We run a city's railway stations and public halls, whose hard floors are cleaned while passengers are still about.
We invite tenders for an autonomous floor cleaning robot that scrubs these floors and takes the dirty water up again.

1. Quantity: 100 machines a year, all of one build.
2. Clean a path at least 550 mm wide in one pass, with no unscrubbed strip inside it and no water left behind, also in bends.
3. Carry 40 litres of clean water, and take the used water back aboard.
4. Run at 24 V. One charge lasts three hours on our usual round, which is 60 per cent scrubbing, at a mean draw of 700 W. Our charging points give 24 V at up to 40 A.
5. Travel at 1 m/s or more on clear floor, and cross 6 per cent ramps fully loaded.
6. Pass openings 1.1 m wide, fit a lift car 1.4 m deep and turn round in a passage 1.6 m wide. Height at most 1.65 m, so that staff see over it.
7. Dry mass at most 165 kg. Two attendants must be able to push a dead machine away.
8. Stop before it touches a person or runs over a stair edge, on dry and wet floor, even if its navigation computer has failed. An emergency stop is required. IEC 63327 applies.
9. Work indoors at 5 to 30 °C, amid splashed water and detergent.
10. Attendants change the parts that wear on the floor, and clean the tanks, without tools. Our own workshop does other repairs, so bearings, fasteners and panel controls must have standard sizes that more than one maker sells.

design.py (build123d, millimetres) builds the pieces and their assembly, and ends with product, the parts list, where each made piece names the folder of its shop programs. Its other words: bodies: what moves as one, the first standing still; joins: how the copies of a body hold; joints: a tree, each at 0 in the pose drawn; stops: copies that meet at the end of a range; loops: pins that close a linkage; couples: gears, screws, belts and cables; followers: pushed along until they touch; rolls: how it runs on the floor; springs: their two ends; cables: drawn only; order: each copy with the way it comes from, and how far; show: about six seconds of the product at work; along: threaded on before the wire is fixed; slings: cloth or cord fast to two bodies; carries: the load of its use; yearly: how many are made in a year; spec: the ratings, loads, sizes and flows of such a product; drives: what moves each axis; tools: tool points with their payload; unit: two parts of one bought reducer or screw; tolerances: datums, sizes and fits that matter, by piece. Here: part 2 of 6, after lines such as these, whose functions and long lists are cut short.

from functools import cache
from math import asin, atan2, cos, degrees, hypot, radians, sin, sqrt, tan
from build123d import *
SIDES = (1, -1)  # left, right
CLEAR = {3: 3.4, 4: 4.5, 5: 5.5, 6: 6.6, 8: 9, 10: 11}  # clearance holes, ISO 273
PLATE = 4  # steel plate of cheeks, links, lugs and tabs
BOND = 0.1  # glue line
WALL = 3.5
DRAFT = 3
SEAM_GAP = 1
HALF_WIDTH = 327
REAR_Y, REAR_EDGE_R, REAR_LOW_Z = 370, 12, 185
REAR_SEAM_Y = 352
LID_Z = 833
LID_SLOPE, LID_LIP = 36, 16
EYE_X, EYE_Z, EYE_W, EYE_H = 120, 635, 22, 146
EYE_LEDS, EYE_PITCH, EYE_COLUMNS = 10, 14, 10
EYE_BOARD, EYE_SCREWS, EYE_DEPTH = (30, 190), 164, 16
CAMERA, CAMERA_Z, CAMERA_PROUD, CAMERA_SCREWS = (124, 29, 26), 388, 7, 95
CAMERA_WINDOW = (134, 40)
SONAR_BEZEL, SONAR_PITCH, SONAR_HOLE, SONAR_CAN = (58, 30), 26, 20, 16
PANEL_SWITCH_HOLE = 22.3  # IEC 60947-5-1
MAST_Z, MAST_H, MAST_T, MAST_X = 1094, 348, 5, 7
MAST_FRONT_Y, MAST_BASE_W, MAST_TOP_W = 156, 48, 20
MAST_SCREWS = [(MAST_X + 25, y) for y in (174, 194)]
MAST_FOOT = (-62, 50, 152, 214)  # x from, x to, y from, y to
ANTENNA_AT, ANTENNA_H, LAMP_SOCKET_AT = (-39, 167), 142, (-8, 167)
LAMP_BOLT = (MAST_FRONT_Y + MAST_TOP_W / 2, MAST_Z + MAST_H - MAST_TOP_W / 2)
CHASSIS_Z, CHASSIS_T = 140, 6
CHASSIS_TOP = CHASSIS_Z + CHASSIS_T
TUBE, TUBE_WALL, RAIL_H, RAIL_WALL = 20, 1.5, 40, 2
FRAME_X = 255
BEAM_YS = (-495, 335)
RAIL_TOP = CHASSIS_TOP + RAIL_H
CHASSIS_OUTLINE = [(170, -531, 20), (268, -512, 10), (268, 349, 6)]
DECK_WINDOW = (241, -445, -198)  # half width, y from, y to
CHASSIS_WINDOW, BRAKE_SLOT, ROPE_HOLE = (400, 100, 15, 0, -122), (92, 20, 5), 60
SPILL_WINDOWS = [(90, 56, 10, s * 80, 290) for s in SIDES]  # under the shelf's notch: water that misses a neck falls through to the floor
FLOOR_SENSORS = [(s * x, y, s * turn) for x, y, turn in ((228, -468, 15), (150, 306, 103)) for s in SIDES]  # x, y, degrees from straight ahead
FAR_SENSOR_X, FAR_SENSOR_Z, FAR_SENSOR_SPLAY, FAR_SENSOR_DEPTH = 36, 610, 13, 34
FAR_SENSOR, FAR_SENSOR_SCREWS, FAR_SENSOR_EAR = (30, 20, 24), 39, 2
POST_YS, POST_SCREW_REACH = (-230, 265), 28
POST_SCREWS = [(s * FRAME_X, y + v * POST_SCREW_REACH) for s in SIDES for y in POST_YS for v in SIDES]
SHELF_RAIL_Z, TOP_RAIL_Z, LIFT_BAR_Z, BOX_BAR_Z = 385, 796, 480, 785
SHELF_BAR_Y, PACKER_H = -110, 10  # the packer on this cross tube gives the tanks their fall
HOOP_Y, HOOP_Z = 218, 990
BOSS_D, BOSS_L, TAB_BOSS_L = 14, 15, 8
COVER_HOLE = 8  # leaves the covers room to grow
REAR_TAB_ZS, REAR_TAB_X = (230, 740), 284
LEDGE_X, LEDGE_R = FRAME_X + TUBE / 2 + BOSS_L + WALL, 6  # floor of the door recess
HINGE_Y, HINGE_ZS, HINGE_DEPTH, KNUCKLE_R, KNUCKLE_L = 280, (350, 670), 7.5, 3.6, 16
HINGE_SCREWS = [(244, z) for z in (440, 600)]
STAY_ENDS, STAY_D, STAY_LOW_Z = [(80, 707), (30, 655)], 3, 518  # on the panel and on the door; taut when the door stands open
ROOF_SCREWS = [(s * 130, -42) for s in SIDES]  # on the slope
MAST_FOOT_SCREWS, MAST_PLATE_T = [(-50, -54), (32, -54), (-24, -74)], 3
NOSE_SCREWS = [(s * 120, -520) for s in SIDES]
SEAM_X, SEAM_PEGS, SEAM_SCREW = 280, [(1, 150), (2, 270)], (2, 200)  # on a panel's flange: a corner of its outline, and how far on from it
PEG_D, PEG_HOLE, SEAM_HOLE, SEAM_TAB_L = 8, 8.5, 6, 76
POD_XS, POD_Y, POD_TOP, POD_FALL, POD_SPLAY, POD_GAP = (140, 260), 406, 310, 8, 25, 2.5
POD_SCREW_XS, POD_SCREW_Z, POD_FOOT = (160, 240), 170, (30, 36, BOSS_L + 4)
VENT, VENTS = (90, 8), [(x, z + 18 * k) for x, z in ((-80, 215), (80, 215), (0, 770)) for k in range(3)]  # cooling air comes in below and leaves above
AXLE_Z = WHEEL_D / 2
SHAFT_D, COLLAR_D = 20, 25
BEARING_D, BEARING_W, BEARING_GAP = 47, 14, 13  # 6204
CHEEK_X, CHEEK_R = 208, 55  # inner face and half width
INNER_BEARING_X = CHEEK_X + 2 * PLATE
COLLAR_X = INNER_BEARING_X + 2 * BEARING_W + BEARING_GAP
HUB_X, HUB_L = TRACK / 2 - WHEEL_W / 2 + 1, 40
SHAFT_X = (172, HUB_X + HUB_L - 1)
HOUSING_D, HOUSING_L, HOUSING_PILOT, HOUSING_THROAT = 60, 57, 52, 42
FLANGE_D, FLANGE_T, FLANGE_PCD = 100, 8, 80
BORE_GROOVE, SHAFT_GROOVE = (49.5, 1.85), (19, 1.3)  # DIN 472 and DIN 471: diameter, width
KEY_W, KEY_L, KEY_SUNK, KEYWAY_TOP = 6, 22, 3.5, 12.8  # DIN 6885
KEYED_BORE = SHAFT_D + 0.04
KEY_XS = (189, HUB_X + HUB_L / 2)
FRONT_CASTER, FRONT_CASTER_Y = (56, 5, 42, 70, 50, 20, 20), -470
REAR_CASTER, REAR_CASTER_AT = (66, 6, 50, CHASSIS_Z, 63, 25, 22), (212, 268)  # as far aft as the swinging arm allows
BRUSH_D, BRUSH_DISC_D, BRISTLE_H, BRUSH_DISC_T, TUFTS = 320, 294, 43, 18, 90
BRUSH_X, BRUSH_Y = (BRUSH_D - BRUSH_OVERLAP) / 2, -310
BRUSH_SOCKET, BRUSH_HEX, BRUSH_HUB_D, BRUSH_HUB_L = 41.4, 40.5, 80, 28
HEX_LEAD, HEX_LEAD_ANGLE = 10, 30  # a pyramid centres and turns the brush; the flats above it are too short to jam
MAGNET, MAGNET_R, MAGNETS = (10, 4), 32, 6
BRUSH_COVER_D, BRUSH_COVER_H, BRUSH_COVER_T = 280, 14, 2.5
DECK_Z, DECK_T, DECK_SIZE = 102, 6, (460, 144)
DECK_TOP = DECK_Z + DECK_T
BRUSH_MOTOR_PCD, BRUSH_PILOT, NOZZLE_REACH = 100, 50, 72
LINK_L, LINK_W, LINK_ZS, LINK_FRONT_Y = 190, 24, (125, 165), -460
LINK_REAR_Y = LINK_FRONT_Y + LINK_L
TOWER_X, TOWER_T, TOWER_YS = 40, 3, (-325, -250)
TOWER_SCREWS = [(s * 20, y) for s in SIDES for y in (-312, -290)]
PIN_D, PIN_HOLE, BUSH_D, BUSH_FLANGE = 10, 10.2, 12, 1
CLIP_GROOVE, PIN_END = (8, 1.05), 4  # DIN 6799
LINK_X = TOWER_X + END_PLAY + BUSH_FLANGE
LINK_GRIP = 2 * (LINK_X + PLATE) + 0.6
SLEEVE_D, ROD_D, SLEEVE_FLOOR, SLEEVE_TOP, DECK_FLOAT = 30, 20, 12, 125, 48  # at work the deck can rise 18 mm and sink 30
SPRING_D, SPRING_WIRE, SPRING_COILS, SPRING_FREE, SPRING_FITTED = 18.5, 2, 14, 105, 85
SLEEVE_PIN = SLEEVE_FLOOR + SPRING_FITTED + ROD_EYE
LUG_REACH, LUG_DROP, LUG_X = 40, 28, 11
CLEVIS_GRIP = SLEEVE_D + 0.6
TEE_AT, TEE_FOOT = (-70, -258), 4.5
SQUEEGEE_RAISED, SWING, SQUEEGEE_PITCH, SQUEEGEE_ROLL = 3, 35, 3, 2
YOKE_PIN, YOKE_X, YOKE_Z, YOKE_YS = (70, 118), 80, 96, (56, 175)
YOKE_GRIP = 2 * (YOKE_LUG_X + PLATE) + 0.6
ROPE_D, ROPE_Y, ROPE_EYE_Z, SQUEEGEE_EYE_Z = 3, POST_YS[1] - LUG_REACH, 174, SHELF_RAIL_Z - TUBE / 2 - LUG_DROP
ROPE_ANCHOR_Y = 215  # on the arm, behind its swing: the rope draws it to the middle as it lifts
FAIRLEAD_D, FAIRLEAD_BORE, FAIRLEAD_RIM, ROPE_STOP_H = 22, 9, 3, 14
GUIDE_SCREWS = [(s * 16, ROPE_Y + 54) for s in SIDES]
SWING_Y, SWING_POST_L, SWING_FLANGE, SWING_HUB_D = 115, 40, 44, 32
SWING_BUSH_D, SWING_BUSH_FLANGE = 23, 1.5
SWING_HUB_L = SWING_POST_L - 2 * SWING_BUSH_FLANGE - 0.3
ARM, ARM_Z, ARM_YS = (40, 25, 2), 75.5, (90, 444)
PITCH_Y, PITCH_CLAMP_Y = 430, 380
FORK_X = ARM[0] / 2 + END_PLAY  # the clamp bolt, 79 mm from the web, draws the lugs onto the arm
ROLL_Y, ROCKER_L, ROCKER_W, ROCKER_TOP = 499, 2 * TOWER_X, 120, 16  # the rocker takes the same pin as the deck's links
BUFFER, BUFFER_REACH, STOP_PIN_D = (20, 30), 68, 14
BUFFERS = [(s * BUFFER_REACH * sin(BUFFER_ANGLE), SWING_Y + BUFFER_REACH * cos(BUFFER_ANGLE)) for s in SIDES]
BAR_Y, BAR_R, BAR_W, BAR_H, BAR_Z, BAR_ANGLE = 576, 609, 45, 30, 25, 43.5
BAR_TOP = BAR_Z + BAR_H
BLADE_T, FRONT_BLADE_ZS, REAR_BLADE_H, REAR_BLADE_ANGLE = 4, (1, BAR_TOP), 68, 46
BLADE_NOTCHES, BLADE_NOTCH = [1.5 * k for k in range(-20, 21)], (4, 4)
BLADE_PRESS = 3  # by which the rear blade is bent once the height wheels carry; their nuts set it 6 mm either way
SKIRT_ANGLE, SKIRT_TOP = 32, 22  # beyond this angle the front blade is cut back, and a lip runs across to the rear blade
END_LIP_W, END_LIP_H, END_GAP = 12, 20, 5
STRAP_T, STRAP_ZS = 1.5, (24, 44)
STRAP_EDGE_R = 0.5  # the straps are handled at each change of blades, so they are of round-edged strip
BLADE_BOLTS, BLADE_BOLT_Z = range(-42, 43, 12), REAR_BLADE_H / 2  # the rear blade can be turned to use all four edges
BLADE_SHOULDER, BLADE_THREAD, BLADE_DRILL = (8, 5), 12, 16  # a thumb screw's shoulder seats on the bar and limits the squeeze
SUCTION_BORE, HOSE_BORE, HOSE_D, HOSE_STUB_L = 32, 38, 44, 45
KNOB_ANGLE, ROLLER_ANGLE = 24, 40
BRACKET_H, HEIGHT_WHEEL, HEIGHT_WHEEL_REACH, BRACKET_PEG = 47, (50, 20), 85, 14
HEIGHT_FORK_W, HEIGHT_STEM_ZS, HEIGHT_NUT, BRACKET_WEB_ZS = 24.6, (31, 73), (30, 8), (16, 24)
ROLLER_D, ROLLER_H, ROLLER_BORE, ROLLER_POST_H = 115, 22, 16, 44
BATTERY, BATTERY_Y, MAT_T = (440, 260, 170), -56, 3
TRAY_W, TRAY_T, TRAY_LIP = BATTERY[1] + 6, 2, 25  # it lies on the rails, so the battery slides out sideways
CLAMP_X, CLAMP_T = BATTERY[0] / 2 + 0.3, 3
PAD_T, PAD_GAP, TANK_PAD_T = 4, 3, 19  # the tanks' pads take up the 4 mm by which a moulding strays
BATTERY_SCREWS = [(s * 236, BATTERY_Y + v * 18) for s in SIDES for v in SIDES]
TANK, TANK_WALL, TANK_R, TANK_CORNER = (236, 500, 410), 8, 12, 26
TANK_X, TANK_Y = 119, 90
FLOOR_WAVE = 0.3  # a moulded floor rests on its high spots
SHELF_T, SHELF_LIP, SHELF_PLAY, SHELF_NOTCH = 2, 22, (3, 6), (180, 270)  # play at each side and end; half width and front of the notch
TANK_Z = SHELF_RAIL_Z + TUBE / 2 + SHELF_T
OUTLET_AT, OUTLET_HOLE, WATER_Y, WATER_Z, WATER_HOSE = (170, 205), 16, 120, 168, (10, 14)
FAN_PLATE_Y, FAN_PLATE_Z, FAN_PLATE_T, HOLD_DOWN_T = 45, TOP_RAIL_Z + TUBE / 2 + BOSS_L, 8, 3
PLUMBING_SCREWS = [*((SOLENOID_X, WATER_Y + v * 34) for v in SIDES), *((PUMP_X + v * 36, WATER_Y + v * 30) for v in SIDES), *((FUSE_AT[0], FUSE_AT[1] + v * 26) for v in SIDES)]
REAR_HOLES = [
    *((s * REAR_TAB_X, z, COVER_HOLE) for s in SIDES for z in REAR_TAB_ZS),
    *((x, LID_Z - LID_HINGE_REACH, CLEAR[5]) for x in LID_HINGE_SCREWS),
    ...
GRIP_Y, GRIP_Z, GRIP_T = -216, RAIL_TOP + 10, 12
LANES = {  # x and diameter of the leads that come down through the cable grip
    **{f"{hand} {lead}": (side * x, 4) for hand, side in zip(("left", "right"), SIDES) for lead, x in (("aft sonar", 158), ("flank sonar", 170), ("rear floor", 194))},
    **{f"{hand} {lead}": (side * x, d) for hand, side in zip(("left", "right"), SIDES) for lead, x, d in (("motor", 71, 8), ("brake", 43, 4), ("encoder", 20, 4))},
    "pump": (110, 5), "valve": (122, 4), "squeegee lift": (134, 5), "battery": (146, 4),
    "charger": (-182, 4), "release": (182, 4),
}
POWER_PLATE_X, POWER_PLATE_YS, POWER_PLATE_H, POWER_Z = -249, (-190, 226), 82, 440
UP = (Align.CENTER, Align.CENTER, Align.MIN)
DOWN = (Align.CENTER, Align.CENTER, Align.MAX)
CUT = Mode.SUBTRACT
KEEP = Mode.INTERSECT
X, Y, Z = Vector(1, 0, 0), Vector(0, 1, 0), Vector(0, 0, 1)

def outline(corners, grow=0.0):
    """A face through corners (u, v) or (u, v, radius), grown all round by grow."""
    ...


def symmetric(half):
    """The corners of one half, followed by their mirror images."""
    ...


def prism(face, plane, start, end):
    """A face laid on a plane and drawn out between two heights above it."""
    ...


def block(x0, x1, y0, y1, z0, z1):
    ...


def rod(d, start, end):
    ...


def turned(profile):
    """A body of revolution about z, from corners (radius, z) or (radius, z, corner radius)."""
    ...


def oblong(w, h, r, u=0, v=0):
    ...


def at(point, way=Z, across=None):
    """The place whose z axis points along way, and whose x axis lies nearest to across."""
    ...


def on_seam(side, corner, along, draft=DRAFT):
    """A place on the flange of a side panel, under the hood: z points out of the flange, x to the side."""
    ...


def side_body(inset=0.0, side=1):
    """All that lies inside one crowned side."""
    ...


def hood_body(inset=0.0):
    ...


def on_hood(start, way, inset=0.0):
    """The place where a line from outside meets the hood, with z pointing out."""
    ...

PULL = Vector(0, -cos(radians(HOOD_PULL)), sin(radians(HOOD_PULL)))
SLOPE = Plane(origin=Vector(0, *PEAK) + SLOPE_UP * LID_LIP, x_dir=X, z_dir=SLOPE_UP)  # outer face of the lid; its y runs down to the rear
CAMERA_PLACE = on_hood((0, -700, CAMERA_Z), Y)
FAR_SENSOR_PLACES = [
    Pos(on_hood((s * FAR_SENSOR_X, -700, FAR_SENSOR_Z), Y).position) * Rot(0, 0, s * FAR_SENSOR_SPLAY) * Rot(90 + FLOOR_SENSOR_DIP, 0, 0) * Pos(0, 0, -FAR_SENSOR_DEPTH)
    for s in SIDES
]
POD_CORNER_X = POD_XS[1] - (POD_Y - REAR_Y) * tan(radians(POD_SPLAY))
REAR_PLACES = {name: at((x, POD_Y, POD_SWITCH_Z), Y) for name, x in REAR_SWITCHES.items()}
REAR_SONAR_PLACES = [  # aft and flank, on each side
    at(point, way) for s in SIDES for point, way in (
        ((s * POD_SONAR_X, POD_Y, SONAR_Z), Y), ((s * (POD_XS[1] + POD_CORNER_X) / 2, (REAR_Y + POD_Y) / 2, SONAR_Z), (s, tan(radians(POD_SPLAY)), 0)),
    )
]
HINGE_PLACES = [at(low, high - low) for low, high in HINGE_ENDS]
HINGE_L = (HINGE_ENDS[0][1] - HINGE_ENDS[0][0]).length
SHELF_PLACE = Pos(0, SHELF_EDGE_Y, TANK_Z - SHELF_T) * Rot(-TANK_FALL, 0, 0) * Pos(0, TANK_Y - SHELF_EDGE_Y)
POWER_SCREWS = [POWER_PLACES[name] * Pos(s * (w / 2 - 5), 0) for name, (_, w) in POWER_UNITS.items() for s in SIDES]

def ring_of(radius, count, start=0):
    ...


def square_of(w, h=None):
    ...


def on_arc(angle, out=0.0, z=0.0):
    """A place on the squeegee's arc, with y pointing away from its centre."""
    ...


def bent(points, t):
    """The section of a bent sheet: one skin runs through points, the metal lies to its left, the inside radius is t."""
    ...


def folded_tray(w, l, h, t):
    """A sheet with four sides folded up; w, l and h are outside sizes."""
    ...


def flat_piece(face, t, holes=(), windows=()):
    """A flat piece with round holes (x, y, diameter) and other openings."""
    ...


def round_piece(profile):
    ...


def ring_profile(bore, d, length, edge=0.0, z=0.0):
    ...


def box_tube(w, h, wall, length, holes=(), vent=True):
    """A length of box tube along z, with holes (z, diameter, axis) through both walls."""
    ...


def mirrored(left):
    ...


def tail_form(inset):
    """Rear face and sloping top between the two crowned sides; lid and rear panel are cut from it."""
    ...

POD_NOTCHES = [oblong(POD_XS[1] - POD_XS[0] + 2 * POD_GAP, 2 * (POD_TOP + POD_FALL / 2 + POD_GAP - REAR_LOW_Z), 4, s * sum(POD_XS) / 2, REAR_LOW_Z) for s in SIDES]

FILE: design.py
def make_rear_panel():
    with BuildPart() as panel:
        add(tail_form(0))
        add(tail_form(WALL), mode=CUT)
        add(block(-400, 400, REAR_SEAM_Y + SEAM_GAP, 400, REAR_LOW_Z, LID_Z - SEAM_GAP), mode=KEEP)
        with BuildSketch(Plane.XZ.offset(-REAR_Y)):
            for x, z, d in REAR_HOLES:
                with Locations((x, z)):
                    Circle(d / 2)
            with Locations(*VENTS):
                SlotOverall(*VENT)
            add(POD_NOTCHES)
        extrude(amount=WALL, mode=CUT)
    return panel.part


def switch_housing(side):
    """Open to the front for the leads; its roof falls to the rear and keeps spilled water off the terminals."""
    (inner, outer), front, back = (side * x for x in POD_XS), BEAM_YS[1] - TUBE / 2, BEAM_YS[1] + TUBE / 2
    plan = [(inner, front - WALL), (outer, front - WALL), (outer, REAR_Y, 5), (side * POD_CORNER_X, POD_Y, 5), (inner, POD_Y, 5)]
    profile = [(front - WALL, RAIL_TOP), (POD_Y, RAIL_TOP), (POD_Y, POD_TOP), (front - WALL, POD_TOP + POD_FALL)]
    with BuildPart() as housing:
        for inset, mode in ((0, Mode.ADD), (WALL, CUT)):
            add(prism(outline(plan, -inset), Plane.XY, 0, 400) & prism(outline(profile, -inset), Plane.YZ, -400, 400), mode=mode)
        split(bisect_by=Plane((0, front, 0), z_dir=Y))
        add(block(inner, inner + side * WALL, front, REAR_Y - 2 * WALL, RAIL_TOP + 12, POD_TOP - 50), mode=CUT)
        with Locations(*(place for place in (*REAR_PLACES.values(), *REAR_SONAR_PLACES) if place.position.X * side > 0)):
            Cylinder(PANEL_SWITCH_HOLE / 2, 2 * WALL + 1, mode=CUT)
        # Two feet lie against the beam, over its bosses
        w, h, length = POD_FOOT
        for x in POD_SCREW_XS:
            add(block(side * x - w / 2, side * x + w / 2, back, back + length, RAIL_TOP - h, RAIL_TOP))
            with Locations(at((side * x, back, POD_SCREW_Z), Y)):
                Cylinder(BOSS_D / 2 + 1, BOSS_L + 0.2, align=UP, mode=CUT)
                Cylinder(COVER_HOLE / 2, length, align=UP, mode=CUT)
        fillet(housing.edges().filter_by(Axis.X).filter_by(lambda e: abs(e.center().Y - back - length) + abs(e.center().Z - RAIL_TOP) < 0.1), 8)
    return housing.part


def make_left_switch_housing():
    return switch_housing(1)


def make_right_switch_housing():
    return switch_housing(-1)


@cache
def make_left_nose_block():  # bonded into the hood's nose
    x, y = NOSE_SCREWS[0]
    with BuildPart() as nose_block:
        add(block(x - 25, x + 25, -560, BEAM_YS[0] - TUBE / 2 - 4, CHASSIS_TOP, CHASSIS_TOP + 24))
        add(hood_body(WALL + BOND), mode=KEEP)
        with Locations((x, y, CHASSIS_TOP)):
            Cylinder(3.5, 14, align=UP, mode=CUT)
    return nose_block.part


def make_right_nose_block():
    return mirrored(make_left_nose_block())


@cache
def seam_block(corner, along):
    """Bonded into the hood as it sits on the panels; its peg keeps the seam shut and flush"""
    place = on_seam(1, corner, along, 0)
    with BuildPart() as body:
        add(block(-8, 50, -25, 25, 2 * SEAM_GAP, 23).moved(place))
        add(hood_body(WALL + BOND), mode=KEEP)
        add(turned([(0, -8), (PEG_D / 2, -8), (PEG_D / 2, 8), (PEG_D / 4, 15), (0, 15)]).moved(at(place.position, -PULL)))
    return body.part


def make_left_lower_seam_block():
    return seam_block(*SEAM_PEGS[0])


def make_left_upper_seam_block():
    return seam_block(*SEAM_PEGS[1])


def make_right_lower_seam_block():
    return mirrored(make_left_lower_seam_block())


def make_right_upper_seam_block():
    return mirrored(make_left_upper_seam_block())


CAMERA_BACK_Y = round(CAMERA_PLACE.position.Y) - CAMERA_PROUD + CAMERA[2]
CAMERA_BACK = at((0, CAMERA_BACK_Y, CAMERA_Z), -Y)


def make_camera_holder():
    w, h = CAMERA_WINDOW
    with BuildPart() as holder:
        add(prism(oblong(w + 16, h + 16, h / 2 + 8), Plane(CAMERA_BACK), -4, 40))
        add(hood_body(WALL + BOND), mode=KEEP)
        add(prism(oblong(w, h, h / 2), Plane(CAMERA_BACK), 0, 40), mode=CUT)
        with Locations(CAMERA_BACK):
            Cylinder(8, 10, mode=CUT)
            with GridLocations(CAMERA_SCREWS, 0, 2, 1):
                Cylinder(CLEAR[4] / 2, 10, mode=CUT)
    return holder.part


def make_far_sensor_holder():  # bonded behind the visor, whose tint passes infrared
    w, h, _ = FAR_SENSOR
    with BuildPart() as holder:
        add(prism(oblong(2 * FAR_SENSOR_X + 64, 56, 8, 0, 5), Plane(on_hood((0, -700, FAR_SENSOR_Z), Y)), -WALL - 5, 0))
        for place in FAR_SENSOR_PLACES:
            add(prism(oblong(FAR_SENSOR_SCREWS + 9, h + 4, 4), Plane(place), 0, 2 * FAR_SENSOR_DEPTH))
            add(prism(oblong(w - 2, h - 2, 2), Plane(place), 0, 2 * FAR_SENSOR_DEPTH), mode=CUT)
        add(hood_body(WALL + BOND), mode=KEEP)
        with Locations(*FAR_SENSOR_PLACES), GridLocations(FAR_SENSOR_SCREWS, 0, 2, 1):
            Cylinder(1.2, 9, align=UP, mode=CUT)
    return holder.part


def make_sonar_bezel():
    with BuildPart() as bezel:
        with BuildSketch():
            SlotOverall(*SONAR_BEZEL)
        extrude(amount=2.5)
        fillet(bezel.edges().group_by(Axis.Z)[-1], 1.5)
        with GridLocations(SONAR_PITCH, 0, 2, 1):
            Cylinder(SONAR_HOLE / 2 - BOND, 10, align=DOWN)
            Hole(SONAR_CAN / 2 + BOND)
    return bezel.part


def make_eye_lens():
    with BuildPart() as lens:
        with BuildSketch():
            RectangleRounded(EYE_W - 2 * BOND, EYE_H - 2 * BOND, 6 - BOND)
        extrude(amount=-7)
        with BuildSketch(Plane.XY.offset(-7)):
            RectangleRounded(EYE_W + 4, EYE_SCREWS + 12, 6)
        extrude(amount=-3)
        with GridLocations(EYE_COLUMNS, EYE_PITCH, 2, EYE_LEDS):
            Cone(4, 2.8, 1.2, align=UP)
        with Locations((0, 0, -EYE_DEPTH)), GridLocations(0, EYE_SCREWS, 1, 2):
            Cylinder(3.75, 7, align=UP)
            Cylinder(1.2, 9, align=UP, mode=CUT)
    return lens.part


@cache
def make_left_hinge_post():
    with BuildPart() as post:
        with BuildSketch(Plane.YZ.offset(LEDGE_X)):
            add(oblong(28, HINGE_ZS[1] - HINGE_ZS[0] + 6, 3, HINGE_Y - 32, sum(HINGE_ZS) / 2))
        extrude(amount=11)
        with Locations(*(at((LEDGE_X, *p), X) for p in HINGE_SCREWS)):
            Cylinder(3, 11, align=UP, mode=CUT)
        for start in (0, HINGE_L - KNUCKLE_L):
            with BuildSketch(Plane(HINGE_PLACES[0]).offset(start)):
                Circle(KNUCKLE_R)
                add(outline([(-1.2, 3.2), (-36, -14), (-36, -38), (1.8, -2.8)]))
                Circle(1.5 + BOND / 2, mode=CUT)
            extrude(amount=KNUCKLE_L)
        split(bisect_by=Plane.YZ.offset(LEDGE_X))
    return post.part


def make_right_hinge_post():
    return mirrored(make_left_hinge_post())


@cache
def make_left_hinge_leaf():  # bonded to the door
    with BuildPart() as leaf:
        with BuildSketch(Plane(HINGE_PLACES[0]).offset(KNUCKLE_L + 0.5)):
            add(outline([(10, 4), (-4, 4, 4), (-4, -6), (0, -14), (1, -36), (10, -36)]))
        extrude(amount=HINGE_L - 2 * KNUCKLE_L - 1)
        add(side_body(WALL + BOND), mode=KEEP)
        with Locations(HINGE_PLACES[0]), Locations((0, 0, KNUCKLE_L), (0, 0, HINGE_L - KNUCKLE_L)):
            Cylinder(1.65, 32, mode=CUT)
    return leaf.part


def make_right_hinge_leaf():
    return mirrored(make_left_hinge_leaf())


@cache
def make_left_stay_block():  # bonded to the door
    with BuildPart() as stay_block:
        for x, w, h, r in ((LEDGE_X + STAY_D, 16, 16, 5), (HALF_WIDTH, 56, 40, 8)):
            with BuildSketch(Plane.YZ.offset(x)):
                add(oblong(w, h, r, *STAY_ENDS[1]))
        loft()
        add(side_body(WALL + BOND), mode=KEEP)
        with Locations(at((LEDGE_X + STAY_D, *STAY_ENDS[1]), X)):
            Cylinder(3, 12, align=UP, mode=CUT)
    return stay_block.part


def make_right_stay_block():
    return mirrored(make_left_stay_block())


def make_mast_plate():  # lies under the hood and takes the mast's loads to the roof tabs
    face = outline(symmetric([(146, -28, 4), (146, -58, 4), (50, -81, 10)]))
    return flat_piece(face, MAST_PLATE_T, [*((*p, COVER_HOLE) for p in ROOF_SCREWS), *((*p, CLEAR[5]) for p in MAST_FOOT_SCREWS)])


def make_mast_foot():
    x0, x1, y0, y1 = MAST_FOOT
    with BuildPart() as foot:
        with BuildSketch(Plane.XY.offset(MAST_Z)):
            add(oblong(x1 - x0, y1 - y0, 12, (x0 + x1) / 2, (y0 + y1) / 2))
        extrude(amount=-60)
        fillet(foot.edges().group_by(Axis.Z)[-1], 3)
        split(bisect_by=SLOPE)
        with Locations((*ANTENNA_AT, MAST_Z), (*LAMP_SOCKET_AT, MAST_Z)):
            Hole(5.5)
        with Locations(*((x, y, MAST_Z) for x, y in MAST_SCREWS)):
            Cylinder(3, 13, align=DOWN, mode=CUT)
        with Locations(SLOPE), Locations(*MAST_FOOT_SCREWS):
            Cylinder(3, 11, align=UP, mode=CUT)
    return foot.part


def make_mast():
    rear = MAST_FRONT_Y + MAST_BASE_W
    with BuildPart() as mast:
        add(prism(bent([(MAST_X, MAST_H), (MAST_X, 0), (MAST_X + 38, 0)], MAST_T), Plane.XZ, -rear, -MAST_FRONT_Y))
        blade = [(MAST_FRONT_Y, -1), (rear, -1), (rear, 16), (MAST_FRONT_Y + MAST_TOP_W, MAST_H, 8), (MAST_FRONT_Y, MAST_H, 8)]
        add(prism(outline(blade), Plane.YZ, 0, 50), mode=KEEP)
        with Locations(*MAST_SCREWS):
            Cylinder(CLEAR[5] / 2, 10, mode=CUT)
        with Locations(at((MAST_X, LAMP_BOLT[0], LAMP_BOLT[1] - MAST_Z), X)):
            Cylinder(CLEAR[6] / 2, 10, mode=CUT)
    return mast.part


# ======================================================================== Chassis and upper frame
def make_chassis_plate():
    half, front, rear = DECK_WINDOW
    slot_end = BEAM_YS[0] + TUBE / 2
    window = symmetric([(TOWER_X - PLATE - 0.1, front), (TOWER_X - PLATE - 0.1, slot_end), (TOWER_X + 0.1, slot_end), (TOWER_X + 0.1, front), (half, front, 15), (half, rear, 15)])
    caster_screws = [(s * REAR_CASTER_AT[0] + u, REAR_CASTER_AT[1] + v) for s in SIDES for u, v in square_of(REAR_CASTER[2])]
    holes = [*((*p, 6) for p in POST_SCREWS + GUIDE_SCREWS + caster_screws), *((*p, 5) for p in PLUMBING_SCREWS), *((*p, COVER_HOLE) for p in NOSE_SCREWS)]
    holes += [(0, ROPE_Y, ROPE_HOLE), *((x, y, PANEL_SWITCH_HOLE) for x, y, _ in FLOOR_SENSORS)]
    return flat_piece(outline(symmetric(CHASSIS_OUTLINE)), CHASSIS_T, holes, [outline(window), *(oblong(*size) for size in (CHASSIS_WINDOW, BRAKE_SLOT, *SPILL_WINDOWS))])


RAIL_START = BEAM_YS[0] + TUBE / 2
RAIL_HOLES = [(y - RAIL_START, CLEAR[6], Y) for x, y in POST_SCREWS if x > 0]


def make_chassis_rail():
    return box_tube(TUBE, RAIL_H, RAIL_WALL, BEAM_YS[1] - BEAM_YS[0] - TUBE, RAIL_HOLES, vent=False)


def make_chassis_beam():
    return box_tube(TUBE, RAIL_H, RAIL_WALL, 2 * FRAME_X + TUBE, vent=False)


def make_drive_cheek():
    r, top = CHEEK_R, CHASSIS_Z - AXLE_Z
    face = outline([(-r, top), (-r, -r, r), (r, -r, r), (r, top)])
    return flat_piece(face, PLATE, [(0, 0, HOUSING_PILOT + 0.3), *((*p, CLEAR[8]) for p in ring_of(FLANGE_PCD / 2, 4, 45))])


def make_drive_gusset():
    inner, outer = CHEEK_X + PLATE, FRAME_X + TUBE / 2
    return flat_piece(outline([(inner, CHASSIS_Z), (inner, AXLE_Z), (inner + 8, AXLE_Z), (outer, CHASSIS_Z - 10), (outer, CHASSIS_Z)]), PLATE)


def make_nose_cheek():
    low, front, rear = FRONT_CASTER[3] + CHASSIS_T, FRONT_CASTER_Y - 30, FRONT_CASTER_Y + 30
    face = outline([(front, low), (rear, low), (rear, RAIL_TOP - 3, 12), (RAIL_START, RAIL_TOP - 3), (RAIL_START, CHASSIS_Z), (front, CHASSIS_Z)])
    return flat_piece(face, PLATE, [(LINK_FRONT_Y, z, PIN_HOLE) for z in LINK_ZS])


def make_caster_seat():
    return flat_piece(oblong(2 * TOWER_X + 10, 66, 4), CHASSIS_T, [(*p, FRONT_CASTER[1]) for p in square_of(FRONT_CASTER[2])])


def make_yoke_lug():
    top = CHASSIS_Z - YOKE_PIN[1]
    return flat_piece(outline([(-14, top), (-14, -14, 13), (12, -14, 13), (30, top)]), PLATE, [(0, 0, PIN_HOLE)])


def make_actuator_lug():
    face = outline([(LUG_REACH + 8, LUG_DROP), (LUG_REACH - 10, LUG_DROP), (10, 13), (-13, 13, 12), (-13, -13, 12), (LUG_REACH + 8, -13, 20)])
    return flat_piece(face, PLATE, [(0, 0, PIN_HOLE)])


def make_post():
    return box_tube(TUBE, TUBE, TUBE_WALL, TOP_RAIL_Z + TUBE / 2 - RAIL_TOP - PLATE, vent=False)


def make_side_rail():
    return box_tube(TUBE, TUBE, TUBE_WALL, POST_YS[1] - POST_YS[0] - TUBE)


def make_cross_tube():
    return box_tube(TUBE, TUBE, TUBE_WALL, 2 * FRAME_X - TUBE)


def make_shelf_packer():
    return box_tube(PACKER_H, TUBE, TUBE_WALL, 2 * FRAME_X - 2 * TUBE, vent=False)


def make_hoop_post():
    return box_tube(TUBE, TUBE, TUBE_WALL, HOOP_Z - TOP_RAIL_Z, vent=False)


def make_post_foot():
    return flat_piece(oblong(TUBE + 6, 2 * POST_SCREW_REACH + 22, 4), PLATE, [(0, v * POST_SCREW_REACH, 7.5) for v in SIDES])


def make_weld_boss():
    return round_piece(ring_profile(6, BOSS_D, BOSS_L))


def make_tab_boss():
    return round_piece(ring_profile(6, BOSS_D, TAB_BOSS_L))


def make_rear_tab():
    x, y = FRAME_X + TUBE / 2, REAR_Y - WALL
    with BuildPart() as tab:
        add(prism(bent([(REAR_TAB_X + 9, y), (x, y), (x, POST_YS[1] - 6)], PLATE), Plane.XY, -12, 12))
        add(rod(CLEAR[6], (REAR_TAB_X, y - 10, 0), (REAR_TAB_X, y, 0)), mode=CUT)
    return tab.part


def make_roof_tab():
    y, under = HOOP_Y + TUBE / 2 + PLATE, SLOPE.offset(-WALL - MAST_PLATE_T)
    tip = under.from_local_coords((0, ROOF_SCREWS[0][1] - 14))
    with BuildPart() as tab:
        add(prism(bent([(y, HOOP_Z - 6), (y, tip.Z - (y - tip.Y) * tan(radians(LID_SLOPE))), (tip.Y, tip.Z)], PLATE), Plane.YZ, -14, 14))
        with Locations(under), Locations((0, ROOF_SCREWS[0][1])):
            Cylinder(CLEAR[6] / 2, 12, mode=CUT)
    return tab.part


def make_seam_tab():
    root, tip, slope = FRAME_X + TUBE / 2 - SEAM_X, 8, tan(radians(DRAFT))
    with BuildPart() as tab:
        add(prism(bent([(tip, -WALL - tip * slope), (root, -WALL - root * slope), (root, -SEAM_TAB_L)], PLATE), Plane.XZ, -15, 15))
        with Locations(Rot(0, DRAFT, 0)):
            Cylinder(2.5, 20, mode=CUT)  # M5
    return tab.part


def make_power_plate():
    (front, rear), low = POWER_PLATE_YS, SHELF_RAIL_Z + TUBE / 2
    face = outline([(front, low), (rear, low), (rear, low + POWER_PLATE_H, 8), (front, low + POWER_PLATE_H, 8)])
    return flat_piece(face, CLAMP_T, [(place.position.Y, POWER_Z, 4) for place in POWER_SCREWS])


LIDAR_Y, LIDAR_SCREWS, LIDAR_BOSS_X = -490, 44, 60
LIDAR_Z = RAIL_TOP + BOSS_L + HOLD_DOWN_T


def make_lidar_plate():
    holes = [*((*p, CLEAR[3]) for p in square_of(LIDAR_SCREWS)), *((s * LIDAR_BOSS_X, BEAM_YS[0] - LIDAR_Y, 7.5) for s in SIDES)]
    return flat_piece(oblong(2 * LIDAR_BOSS_X + 26, 58, 6), HOLD_DOWN_T, holes)


# ======================================================================== Wheel drives
BORE_GROOVE_Z = COLLAR_X - CHEEK_X - PLATE
HOUSING_OUTSIDE = [
    (HOUSING_PILOT / 2 - 0.5, -3.5), (HOUSING_PILOT / 2, -3), (HOUSING_PILOT / 2, 0), (FLANGE_D / 2, 0), (FLANGE_D / 2, FLANGE_T),
    (HOUSING_D / 2, FLANGE_T), (HOUSING_D / 2, HOUSING_L - 1), (HOUSING_D / 2 - 1, HOUSING_L),
]
HOUSING_INSIDE = [(BEARING_D / 2 + 0.6, HOUSING_L), (BEARING_D / 2, HOUSING_L - 1), (BEARING_D / 2, PLATE), (HOUSING_THROAT / 2, PLATE), (HOUSING_THROAT / 2, -3.5)]


def make_bearing_housing():
    with BuildPart() as housing:
        add(turned(HOUSING_OUTSIDE + HOUSING_INSIDE))
        with Locations((0, 0, BORE_GROOVE_Z)):
            Cylinder(BORE_GROOVE[0] / 2, BORE_GROOVE[1], align=UP, mode=CUT)
        with PolarLocations(FLANGE_PCD / 2, 4, 45):
            Hole(CLEAR[8] / 2)
    return housing.part


SHAFT_OUTSIDE = [
    (SHAFT_D / 2 - 0.6, SHAFT_X[0]), (SHAFT_D / 2, SHAFT_X[0] + 1), (SHAFT_D / 2, COLLAR_X), (COLLAR_D / 2, COLLAR_X), (COLLAR_D / 2, HUB_X - 1.5),
    (COLLAR_D / 2 - 0.5, HUB_X), (SHAFT_D / 2, HUB_X), (SHAFT_D / 2, SHAFT_X[1] - 1), (SHAFT_D / 2 - 0.6, SHAFT_X[1]),
]
END_THREAD, END_DRILL = 20, 26


def blind_m8(place):
    """A blind M8 hole that runs down from a place."""
    return turned([(0, 0), (4, 0), (4, -END_THREAD), (3.4, -END_THREAD), (3.4, 2 - END_DRILL), (0, -END_DRILL)]).moved(place)


def key_shape(z, out=SHAFT_D):
    """A parallel key, or its seat, on the +x side of a shaft along z."""
    return prism(oblong(KEY_W, KEY_L, KEY_W / 2, 0, z), Plane.YZ, SHAFT_D / 2 - KEY_SUNK, out)


def keyed_bore(z0, z1):
    return rod(KEYED_BORE, (0, 0, z0), (0, 0, z1)) + block(0, KEYWAY_TOP, -KEY_W / 2, KEY_W / 2, z0, z1)


def make_wheel_shaft():
    with BuildPart() as shaft:
        add(turned([(0, SHAFT_X[0]), *SHAFT_OUTSIDE, (0, SHAFT_X[1])]))
        add(turned(ring_profile(SHAFT_GROOVE[0], COLLAR_D, SHAFT_GROOVE[1], z=INNER_BEARING_X - SHAFT_GROOVE[1])), mode=CUT)
        add([key_shape(z) for z in KEY_XS], mode=CUT)
        add(blind_m8(Pos(0, 0, SHAFT_X[1])), mode=CUT)
    return shaft.part


INNER_SPACER = (SHAFT_D + 0.2, 26, BEARING_GAP)
OUTER_SPACER = (41, BEARING_D - 0.2, BEARING_GAP)


def make_inner_spacer():
    return round_piece(ring_profile(*INNER_SPACER))


def make_outer_spacer():
    return round_piece(ring_profile(*OUTER_SPACER))


# ======================================================================== Brush deck
def make_deck_plate():
    holes = [*((*p, 6) for p in TOWER_SCREWS), (*TEE_AT, 5)]
    for s in SIDES:
        holes += [(s * BRUSH_X, BRUSH_Y, BRUSH_PILOT + 0.3), (s * (BRUSH_X - NOZZLE_REACH), BRUSH_Y, 6)]
        holes += [(s * BRUSH_X + u, BRUSH_Y + v, CLEAR[6]) for u, v in ring_of(BRUSH_MOTOR_PCD / 2, 4, 45)]
    return flat_piece(oblong(*DECK_SIZE, 60, 0, BRUSH_Y), DECK_T, holes)


def brush_cover_form(inset, past=0.0):
    slope = 0.3
    r, low = BRUSH_COVER_D / 2 - inset * hypot(1, slope), -BRUSH_COVER_H - past
    return turned([(0, low), (r + past * slope, low), (r - (BRUSH_COVER_H - inset) * slope, -inset, 10 - inset), (0, -inset)])


BRUSH_COVER_HOLES = [*((*p, 8.5) for p in ring_of(BRUSH_MOTOR_PCD / 2, 4, 45)), *((*p, 10) for p in ring_of(NOZZLE_REACH, 4))]


def make_brush_cover():
    with BuildPart() as cover:
        add(brush_cover_form(0))
        add(brush_cover_form(BRUSH_COVER_T, 1), mode=CUT)
        Hole(BRUSH_PILOT / 2 + 1)
        for x, y, d in BRUSH_COVER_HOLES:
            with Locations((x, y)):
                Hole(d / 2)
    return cover.part


def make_brush_hub():
    with BuildPart() as hub:
        for z, inset in ((0, HEX_LEAD * tan(radians(HEX_LEAD_ANGLE))), (HEX_LEAD, 0), (BRUSH_DISC_T, 0)):
            with BuildSketch(Plane.XY.offset(z)):
                RegularPolygon(BRUSH_HEX / 2 - inset, 6, major_radius=False)
        loft(ruled=True)
        with Locations((0, 0, BRUSH_DISC_T)):
            Cylinder(BRUSH_HUB_D / 2, BRUSH_HUB_L - BRUSH_DISC_T, align=UP)
            with PolarLocations(MAGNET_R, MAGNETS, 30):
                Cylinder((MAGNET[0] + 2 * BOND) / 2, MAGNET[1], align=UP, mode=CUT)
        add(keyed_bore(0, BRUSH_HUB_L), mode=CUT)
    return hub.part


def make_deck_tower():
    top, (front, rear) = LINK_ZS[1] + 14, TOWER_YS
    with BuildPart() as tower:
        add(prism(bent([(-TOWER_X, top), (-TOWER_X, DECK_TOP), (TOWER_X, DECK_TOP), (TOWER_X, top)], TOWER_T), Plane.XZ, -rear, -front))
        side = [(front, DECK_Z), (rear, DECK_Z), (rear, top, 12), (LINK_REAR_Y - 12, top, 12), (front, DECK_TOP + 20)]
        add(prism(outline(side), Plane.YZ, -50, 50), mode=KEEP)
        add([rod(PIN_HOLE, (-50, LINK_REAR_Y, z), (50, LINK_REAR_Y, z)) for z in LINK_ZS], mode=CUT)
        with Locations(*((x, y, DECK_TOP) for x, y in TOWER_SCREWS)):
            Cylinder(CLEAR[6] / 2, 10, mode=CUT)
    return tower.part


def make_deck_link():
    return flat_piece(oblong(LINK_L + LINK_W, LINK_W, LINK_W / 2), PLATE, [(0, 0, 5.5), *((s * LINK_L / 2, 0, BUSH_D) for s in SIDES)])


LINK_TIE = (12, 20, 2 * LINK_X)


def make_link_tie():
    return round_piece(ring_profile(*LINK_TIE))


def pin_outside(grip):
    r, end = PIN_D / 2 - 0.025, grip / 2 + PIN_END
    return [(r - 0.6, -end), (r, 0.6 - end), (r, end - 0.6), (r - 0.6, end)]


def grooved_pin(grip):
    """A pivot pin with a clip groove at each end of its grip."""
    d, w = CLIP_GROOVE
    with BuildPart() as pin:
        add(turned([(0, -grip / 2 - PIN_END), *pin_outside(grip), (0, grip / 2 + PIN_END)]))
        add([turned(ring_profile(d, PIN_D + 2, w, z=z)) for z in (grip / 2, -grip / 2 - w)], mode=CUT)
    return pin.part


def make_link_pin():
    return grooved_pin(LINK_GRIP)


def make_clevis_pin():
    return grooved_pin(CLEVIS_GRIP)


def make_yoke_pin():
    return grooved_pin(YOKE_GRIP)

SLEEVE_OUTSIDE = [(SLEEVE_D / 2 - 1, -15), (SLEEVE_D / 2, -14), (SLEEVE_D / 2, SLEEVE_TOP - 1), (SLEEVE_D / 2 - 1, SLEEVE_TOP)]
SLEEVE_BORE = ROD_D + 0.2


def sleeve_openings():
    d = PIN_D + 0.1
    return [Face(Wire.make_circle(d / 2)), oblong(d, d + DECK_FLOAT, d / 2, 0, SLEEVE_PIN - DECK_FLOAT / 2)]


def make_spring_sleeve():  # the slotted link that lets the deck float
    with BuildPart() as sleeve:
        add(turned([(0, -15), *SLEEVE_OUTSIDE, (SLEEVE_BORE / 2 + 0.6, SLEEVE_TOP), (SLEEVE_BORE / 2, SLEEVE_TOP - 0.6), (SLEEVE_BORE / 2, SLEEVE_FLOOR), (0, SLEEVE_FLOOR)]))
        with BuildSketch(Plane.YZ):
            add(sleeve_openings())
        extrude(amount=SLEEVE_D, both=True, mode=CUT)
    return sleeve.part


def make_deck_spring():  # 2.2 N/mm: 45 N as fitted, 110 N at work, 150 N at the slot's end
    return round_piece(ring_profile(SPRING_D - 2 * SPRING_WIRE, SPRING_D, SPRING_FITTED))  # its coils are drawn as a tube


SLEEVE_SPACER = (PIN_HOLE, 16, TOWER_X - TOWER_T - SLEEVE_D / 2 - 0.5)


def make_sleeve_spacer():
    return round_piece(ring_profile(*SLEEVE_SPACER))


# ======================================================================== Squeegee
def make_yoke():
    top, (front, rear) = YOKE_PIN[1] + 14, YOKE_YS
    with BuildPart() as yoke:
        add(prism(bent([(-YOKE_X, top), (-YOKE_X, YOKE_Z), (YOKE_X, YOKE_Z), (YOKE_X, top)], PLATE), Plane.XZ, -rear, -front))
        side = [(front, YOKE_Z - 1), (rear, YOKE_Z - 1), (rear, YOKE_Z + 22, 4), (front + 40, top), (front, top, 12)]
        add(prism(outline(side), Plane.YZ, -100, 100), mode=KEEP)
        add(rod(BUSH_D, (-100, *YOKE_PIN), (100, *YOKE_PIN)), mode=CUT)
        for x, y, d in [(0, SWING_Y, SHAFT_D + 0.2), *((*p, STOP_PIN_D + 0.2) for p in BUFFERS)]:
            with Locations((x, y, YOKE_Z)):
                Cylinder(d / 2, 12, mode=CUT)
    return yoke.part


def make_stop_pin():
    with BuildPart() as pin:
        Cylinder(STOP_PIN_D / 2, BUFFER[1] + PLATE + 3, align=UP)
    return pin.part


SWING_POST_OUTSIDE = [
    (SHAFT_D / 2 - 0.6, -PLATE - SWING_POST_L), (SHAFT_D / 2 - 0.025, 1 - PLATE - SWING_POST_L), (SHAFT_D / 2 - 0.025, -PLATE),
    (SWING_FLANGE / 2, -PLATE), (SWING_FLANGE / 2, 0), (SHAFT_D / 2, 0), (SHAFT_D / 2, PLATE + 2.5), (SHAFT_D / 2 - 0.5, PLATE + 3),
]


def make_swing_post():
    with BuildPart() as post:
        add(turned([(0, -PLATE - SWING_POST_L), *SWING_POST_OUTSIDE, (0, PLATE + 3)]))
        add(blind_m8(at((0, 0, -PLATE - SWING_POST_L), -Z)), mode=CUT)
    return post.part


SWING_HUB = (SWING_BUSH_D, SWING_HUB_D - 0.1, SWING_HUB_L, 0.5)


def make_swing_hub():
    return round_piece(ring_profile(*SWING_HUB))


ARM_HOLES = [(SWING_Y - ARM_YS[0], SWING_HUB_D, Y), (ROPE_ANCHOR_Y - ARM_YS[0], FAIRLEAD_D, Y), *((y - ARM_YS[0], 8.2, X) for y in (PITCH_Y, PITCH_CLAMP_Y))]


def make_squeegee_arm():
    return box_tube(*ARM, ARM_YS[1] - ARM_YS[0], ARM_HOLES, vent=False)


def make_pitch_lug():
    low, reach, end = -ARM[1] / 2, PITCH_Y - PITCH_CLAMP_Y, ROLL_Y + ROCKER_L / 2 - PLATE - PITCH_Y
    slot = oblong(8.4, 8.1 + 2 * reach * sin(radians(SQUEEGEE_PITCH)), 4.2, -reach, 0)
    return flat_piece(outline([(-reach - 15, low), (end, low), (end, ROCKER_TOP), (-reach - 15, ROCKER_TOP, 10)]), PLATE, [(0, 0, 8.4)], [slot])


def make_rocker_web():
    return flat_piece(outline(symmetric([(FORK_X, -ARM[1] / 2), (FORK_X, ROCKER_TOP)])), PLATE, [(0, 0, BUSH_D)])


def make_rocker_plate():  # its lower corners meet the carrier and end the roll
    roll = radians(SQUEEGEE_ROLL)
    low = (BAR_TOP + PLATE - ARM_Z + ROCKER_W / 2 * sin(roll)) / cos(roll)
    return flat_piece(outline(symmetric([(ROCKER_W / 2, low), (ROCKER_W / 2, 0, 4), (ARM[0] / 2 + 2 * PLATE, ROCKER_TOP, 4)])), PLATE, [(0, 0, BUSH_D)])


def make_roll_lug():
    return flat_piece(outline(symmetric([(15, BAR_TOP + PLATE - ARM_Z), (15, 14, 12)])), PLATE, [(0, 0, PIN_HOLE)])


def arc_band(inner, outer, angle):
    """Part of a ring about the squeegee's centre, to either side of +y."""
    ends = [[on_arc(a, out).position for a in (-angle, 0, angle)] for out in (inner, outer)]
    face = Face(Wire([*(Edge.make_three_point_arc(*arc) for arc in ends), *(Edge.make_line(ends[0][k], ends[1][k]) for k in (0, 2))]))
    return face if face.normal_at().Z > 0 else -face


CARRIER_JIG_HOLES = [(s * 60, BAR_R - 62) for s in SIDES]  # hold it on the mill and in the welding jig


def make_squeegee_carrier():
    front = BAR_R - BAR_Y + ROLL_Y - LINK_X - PLATE - 5
    with BuildPart() as carrier:
        with BuildSketch():
            add(arc_band(-BAR_W / 2 - 4, BAR_W / 2 - 0.5, KNOB_ANGLE + 3))
            add(outline(symmetric([(34, front, 6), (120, BAR_R - 25)])))
            with Locations(on_arc(0)):
                Circle(SUCTION_BORE / 2, mode=CUT)
            with Locations(*CARRIER_JIG_HOLES):
                Circle(CLEAR[6] / 2, mode=CUT)
            with Locations(*(on_arc(s * KNOB_ANGLE).position for s in SIDES)):
                Circle(CLEAR[8] / 2, mode=CUT)
                Rectangle(CLEAR[8], BAR_W, align=(Align.CENTER, Align.MIN), mode=CUT)  # with its knobs eased, the bar slides out to the rear
        extrude(amount=PLATE)
    return carrier.part


HOSE_STUB = (HOSE_BORE - 3, HOSE_BORE, HOSE_STUB_L)


def make_hose_stub():
    return round_piece(ring_profile(*HOSE_STUB))


BLADE_SEATS = [on_arc(a, v * BAR_W / 2, BLADE_BOLT_Z) * at((0, 0, 0), Y * v) for v in (-1, 1) for a in BLADE_BOLTS]  # on the bar's front and rear face


def make_squeegee_bar():
    with BuildPart() as bar:
        add(prism(arc_band(-BAR_W / 2, BAR_W / 2, BAR_ANGLE), Plane.XY, BAR_Z, BAR_TOP))
        with Locations(*BLADE_SEATS):  # M6
            Cylinder(3, 2 * BLADE_THREAD, mode=CUT)
            add(turned([(0, 0), (2.5, 0), (2.5, 1.5 - BLADE_DRILL), (0, -BLADE_DRILL)]), mode=CUT)
        with Locations(on_arc(0)):
            Hole(SUCTION_BORE / 2)
        with Locations(*(on_arc(s * a) for s in SIDES for a in (KNOB_ANGLE, ROLLER_ANGLE))):
            Hole(4)  # M8
    return bar.part


# Rolled strips: inner face from the bar's middle, thickness, half angle, lower and upper edge
FRONT_BLADE = (-BAR_W / 2 - BLADE_T, BLADE_T, BAR_ANGLE + 1, *FRONT_BLADE_ZS)
REAR_BLADE = (BAR_W / 2, BLADE_T, REAR_BLADE_ANGLE, 0, REAR_BLADE_H)
FRONT_STRAP = (-BAR_W / 2 - BLADE_SHOULDER[1], STRAP_T, BAR_ANGLE, *STRAP_ZS)
REAR_STRAP = (BAR_W / 2 + BLADE_SHOULDER[1] - STRAP_T, STRAP_T, BAR_ANGLE, *STRAP_ZS)
STRIP_HOLE = CLEAR[BLADE_SHOULDER[0]]


def strip_holes():
    return [rod(STRIP_HOLE, *(on_arc(a, out, BLADE_BOLT_Z).position for out in (-40, 40))) for a in BLADE_BOLTS]


def rolled_strip(inner, t, angle, low, high, notches=()):
    """Only the front blade has notches, in a skirt that is shorter than the strip."""
    with BuildPart() as strip:
        add(prism(arc_band(inner, inner + t, angle), Plane.XY, low, high))
        for s in SIDES if notches else ():
            add(prism(arc_band(inner - 1, inner + t + 1, 10), Plane.XY, low - 1, SKIRT_TOP).rotate(Axis.Z, s * (SKIRT_ANGLE + 10)), mode=CUT)
        add(strip_holes(), mode=CUT)
        for a in notches:
            add(prism(notch_face(0, low), Plane.XZ, -10, 10).moved(on_arc(a, inner)), mode=CUT)
    return strip.part


def notch_face(u, low):
    """A tapered opening that lets water under the front blade."""
    w, h = BLADE_NOTCH
    return outline([(u - w / 2, low - 1), (u + w / 2, low - 1), (u + w / 4, low + h), (u - w / 4, low + h)])


def make_front_blade():
    return rolled_strip(*FRONT_BLADE, BLADE_NOTCHES)


def make_rear_blade():
    return rolled_strip(*REAR_BLADE)


def rolled_strap(inner, t, angle, low, high):
    with BuildPart() as strap:
        with BuildSketch(Plane.YZ.rotated((0, 0, -angle))):
            with Locations((BAR_R + inner + t / 2, (low + high) / 2)):
                RectangleRounded(t, high - low, STRAP_EDGE_R)
        revolve(axis=Axis.Z, revolution_arc=2 * angle)
        add(strip_holes(), mode=CUT)
    return strap.part


def make_front_strap():
    return rolled_strap(*FRONT_STRAP)


def make_rear_strap():
    return rolled_strap(*REAR_STRAP)


def make_end_lip():
    front, rear = -BAR_W / 2, BAR_W / 2 - END_GAP
    corners = [(SKIRT_ANGLE - 1, front + 0.1), (SKIRT_ANGLE + 0.5, front + 0.1), (BAR_ANGLE, rear - END_LIP_W), (BAR_ANGLE, rear), (SKIRT_ANGLE - 1, front + END_LIP_W / 2)]
    return flat_piece(outline([tuple(on_arc(*c).position)[:2] for c in corners]), END_LIP_H)


HEIGHT_AXLE_Z = HEIGHT_WHEEL[0] / 2 + BLADE_PRESS - BAR_TOP - PLATE


def make_wheel_bracket():
    reach, axle = HEIGHT_WHEEL_REACH, HEIGHT_AXLE_Z
    with BuildPart() as bracket:
        Cylinder(21, BRACKET_H, align=UP)
        side = [(0, 16), (reach - 30, 16, 10), (reach - 12, axle - 11, 10), (reach + 13, axle - 11, 10), (reach + 26, BRACKET_H + 14, 10), (28, BRACKET_H + 14, 4), (24, BRACKET_H - 2), (0, BRACKET_H - 2)]
        add(prism(outline(side), Plane.YZ, -17, 17))
        # A pocket guides the wheel's fork; its stem passes a web, with a nut in a notch on each side
        (low, high), half, nut_d, nut_h = BRACKET_WEB_ZS, HEIGHT_FORK_W / 2 + 0.5, *HEIGHT_NUT
        add([block(-half, half, 30, reach + 40, *zs) for zs in ((axle - 20, low), (high, BRACKET_H + 4))], mode=CUT)
        add([block(-20, 20, reach - nut_d / 2 - 2, reach + 40, *zs) for zs in ((low - nut_h - 4, low), (high, high + nut_h + 4))], mode=CUT)
        add(rod(8.5, (0, reach, low), (0, reach, high)), mode=CUT)
        Hole(CLEAR[8] / 2)
        add(prism(oblong(24, 50, 5, 0, reach - 15), Plane.XY, BRACKET_H + 14, BRACKET_H + 19))  # raised cap over the wheel
        with Locations((0, BRACKET_PEG)):  # runs in the carrier's slot
            Cylinder(CLEAR[8] / 2 - 0.2, PLATE - 0.5, align=DOWN)
    return bracket.part


ROLLER_POST_TOP = ROLLER_POST_H + ROLLER_H - 5.5
ROLLER_POST_OUTSIDE = [(21, 0), (21, 20), (16, ROLLER_POST_H), (ROLLER_BORE / 2 - 0.1, ROLLER_POST_H), (ROLLER_BORE / 2 - 0.1, ROLLER_POST_TOP - 0.5), (ROLLER_BORE / 2 - 0.6, ROLLER_POST_TOP)]


def make_roller_post():
    return round_piece([(4.25, 0), *ROLLER_POST_OUTSIDE, (4.25, ROLLER_POST_TOP)])


def make_actuator_guide():
    with BuildPart() as guide:
        add(prism(bent([(-26, 72), (36, 72), (36, 0), (66, 0)], CLAMP_T), Plane.YZ, -28, 28))
        Hole(16.3)
        with Locations(*((x, y - ROPE_Y) for x, y in GUIDE_SCREWS)):
            Hole(CLEAR[6] / 2)
    return guide.part


# ======================================================================== Battery, tanks and electronics box
def make_battery_mat():
    return flat_piece(oblong(BATTERY[0], BATTERY[1] - 4, 10), MAT_T)


def make_battery_tray():
    half, reach = TRAY_W / 2, FRAME_X + TUBE / 2 - 6
    with BuildPart() as tray:
        add(prism(bent([(-half, TRAY_LIP), (-half, 0), (half, 0), (half, TRAY_LIP)], TRAY_T), Plane.YZ, -reach, reach))
        with Locations(*((x, y - BATTERY_Y) for x, y in BATTERY_SCREWS)):
            Hole(CLEAR[6] / 2)
    return tray.part


def make_battery_clamp():
    top = MAT_T + BATTERY[2] + PAD_GAP
    with BuildPart() as clamp:
        add(prism(bent([(CLAMP_X - 34, top), (CLAMP_X, top), (CLAMP_X, 0), (CLAMP_X + 28, 0)], CLAMP_T), Plane.XZ, -32, 32))
        with Locations(*((x, y - BATTERY_Y) for x, y in BATTERY_SCREWS[:2])):
            Cylinder(3.5, 10, mode=CUT)
    return clamp.part


def make_cable_grip():
    """Each lead is pushed through a slit into a hole a little under its size."""
    xs, back, front = [x for x, _ in LANES.values()], BATTERY_Y - TRAY_W / 2, GRIP_Y - 10
    with BuildPart() as grip:
        with BuildSketch():
            add(outline([(min(xs) - 12, back), (min(xs) - 12, front, 4), (max(xs) + 12, front, 4), (max(xs) + 12, back)]))
            for x, d in LANES.values():
                with Locations((x, GRIP_Y)):
                    Circle(0.95 * d / 2, mode=CUT)
                    Rectangle(d / 2, 12, align=(Align.CENTER, Align.MAX), mode=CUT)
        extrude(amount=GRIP_T)
    return grip.part


def make_tank_shelf():  # its folded corners are closed with sealant, so that a spill leaves by the notch
    w, l = (size + 2 * (play + SHELF_T) for size, play in zip((2 * TANK_X + TANK[0], TANK[1]), SHELF_PLAY))
    with BuildPart() as shelf:
        add(folded_tray(w, l, SHELF_LIP, SHELF_T))
        add(block(-SHELF_NOTCH[0], SHELF_NOTCH[0], SHELF_NOTCH[1] - TANK_Y, l, 0, SHELF_LIP), mode=CUT)
        with Locations((OUTLET_AT[0], OUTLET_AT[1] - TANK_Y)):
            Cylinder(24, 10, mode=CUT)
    return shelf.part


TANK_FLOOR = Pos(0, -TANK_Y, -TANK_Z) * SHELF_PLACE * Pos(0, 0, SHELF_T + FLOOR_WAVE)
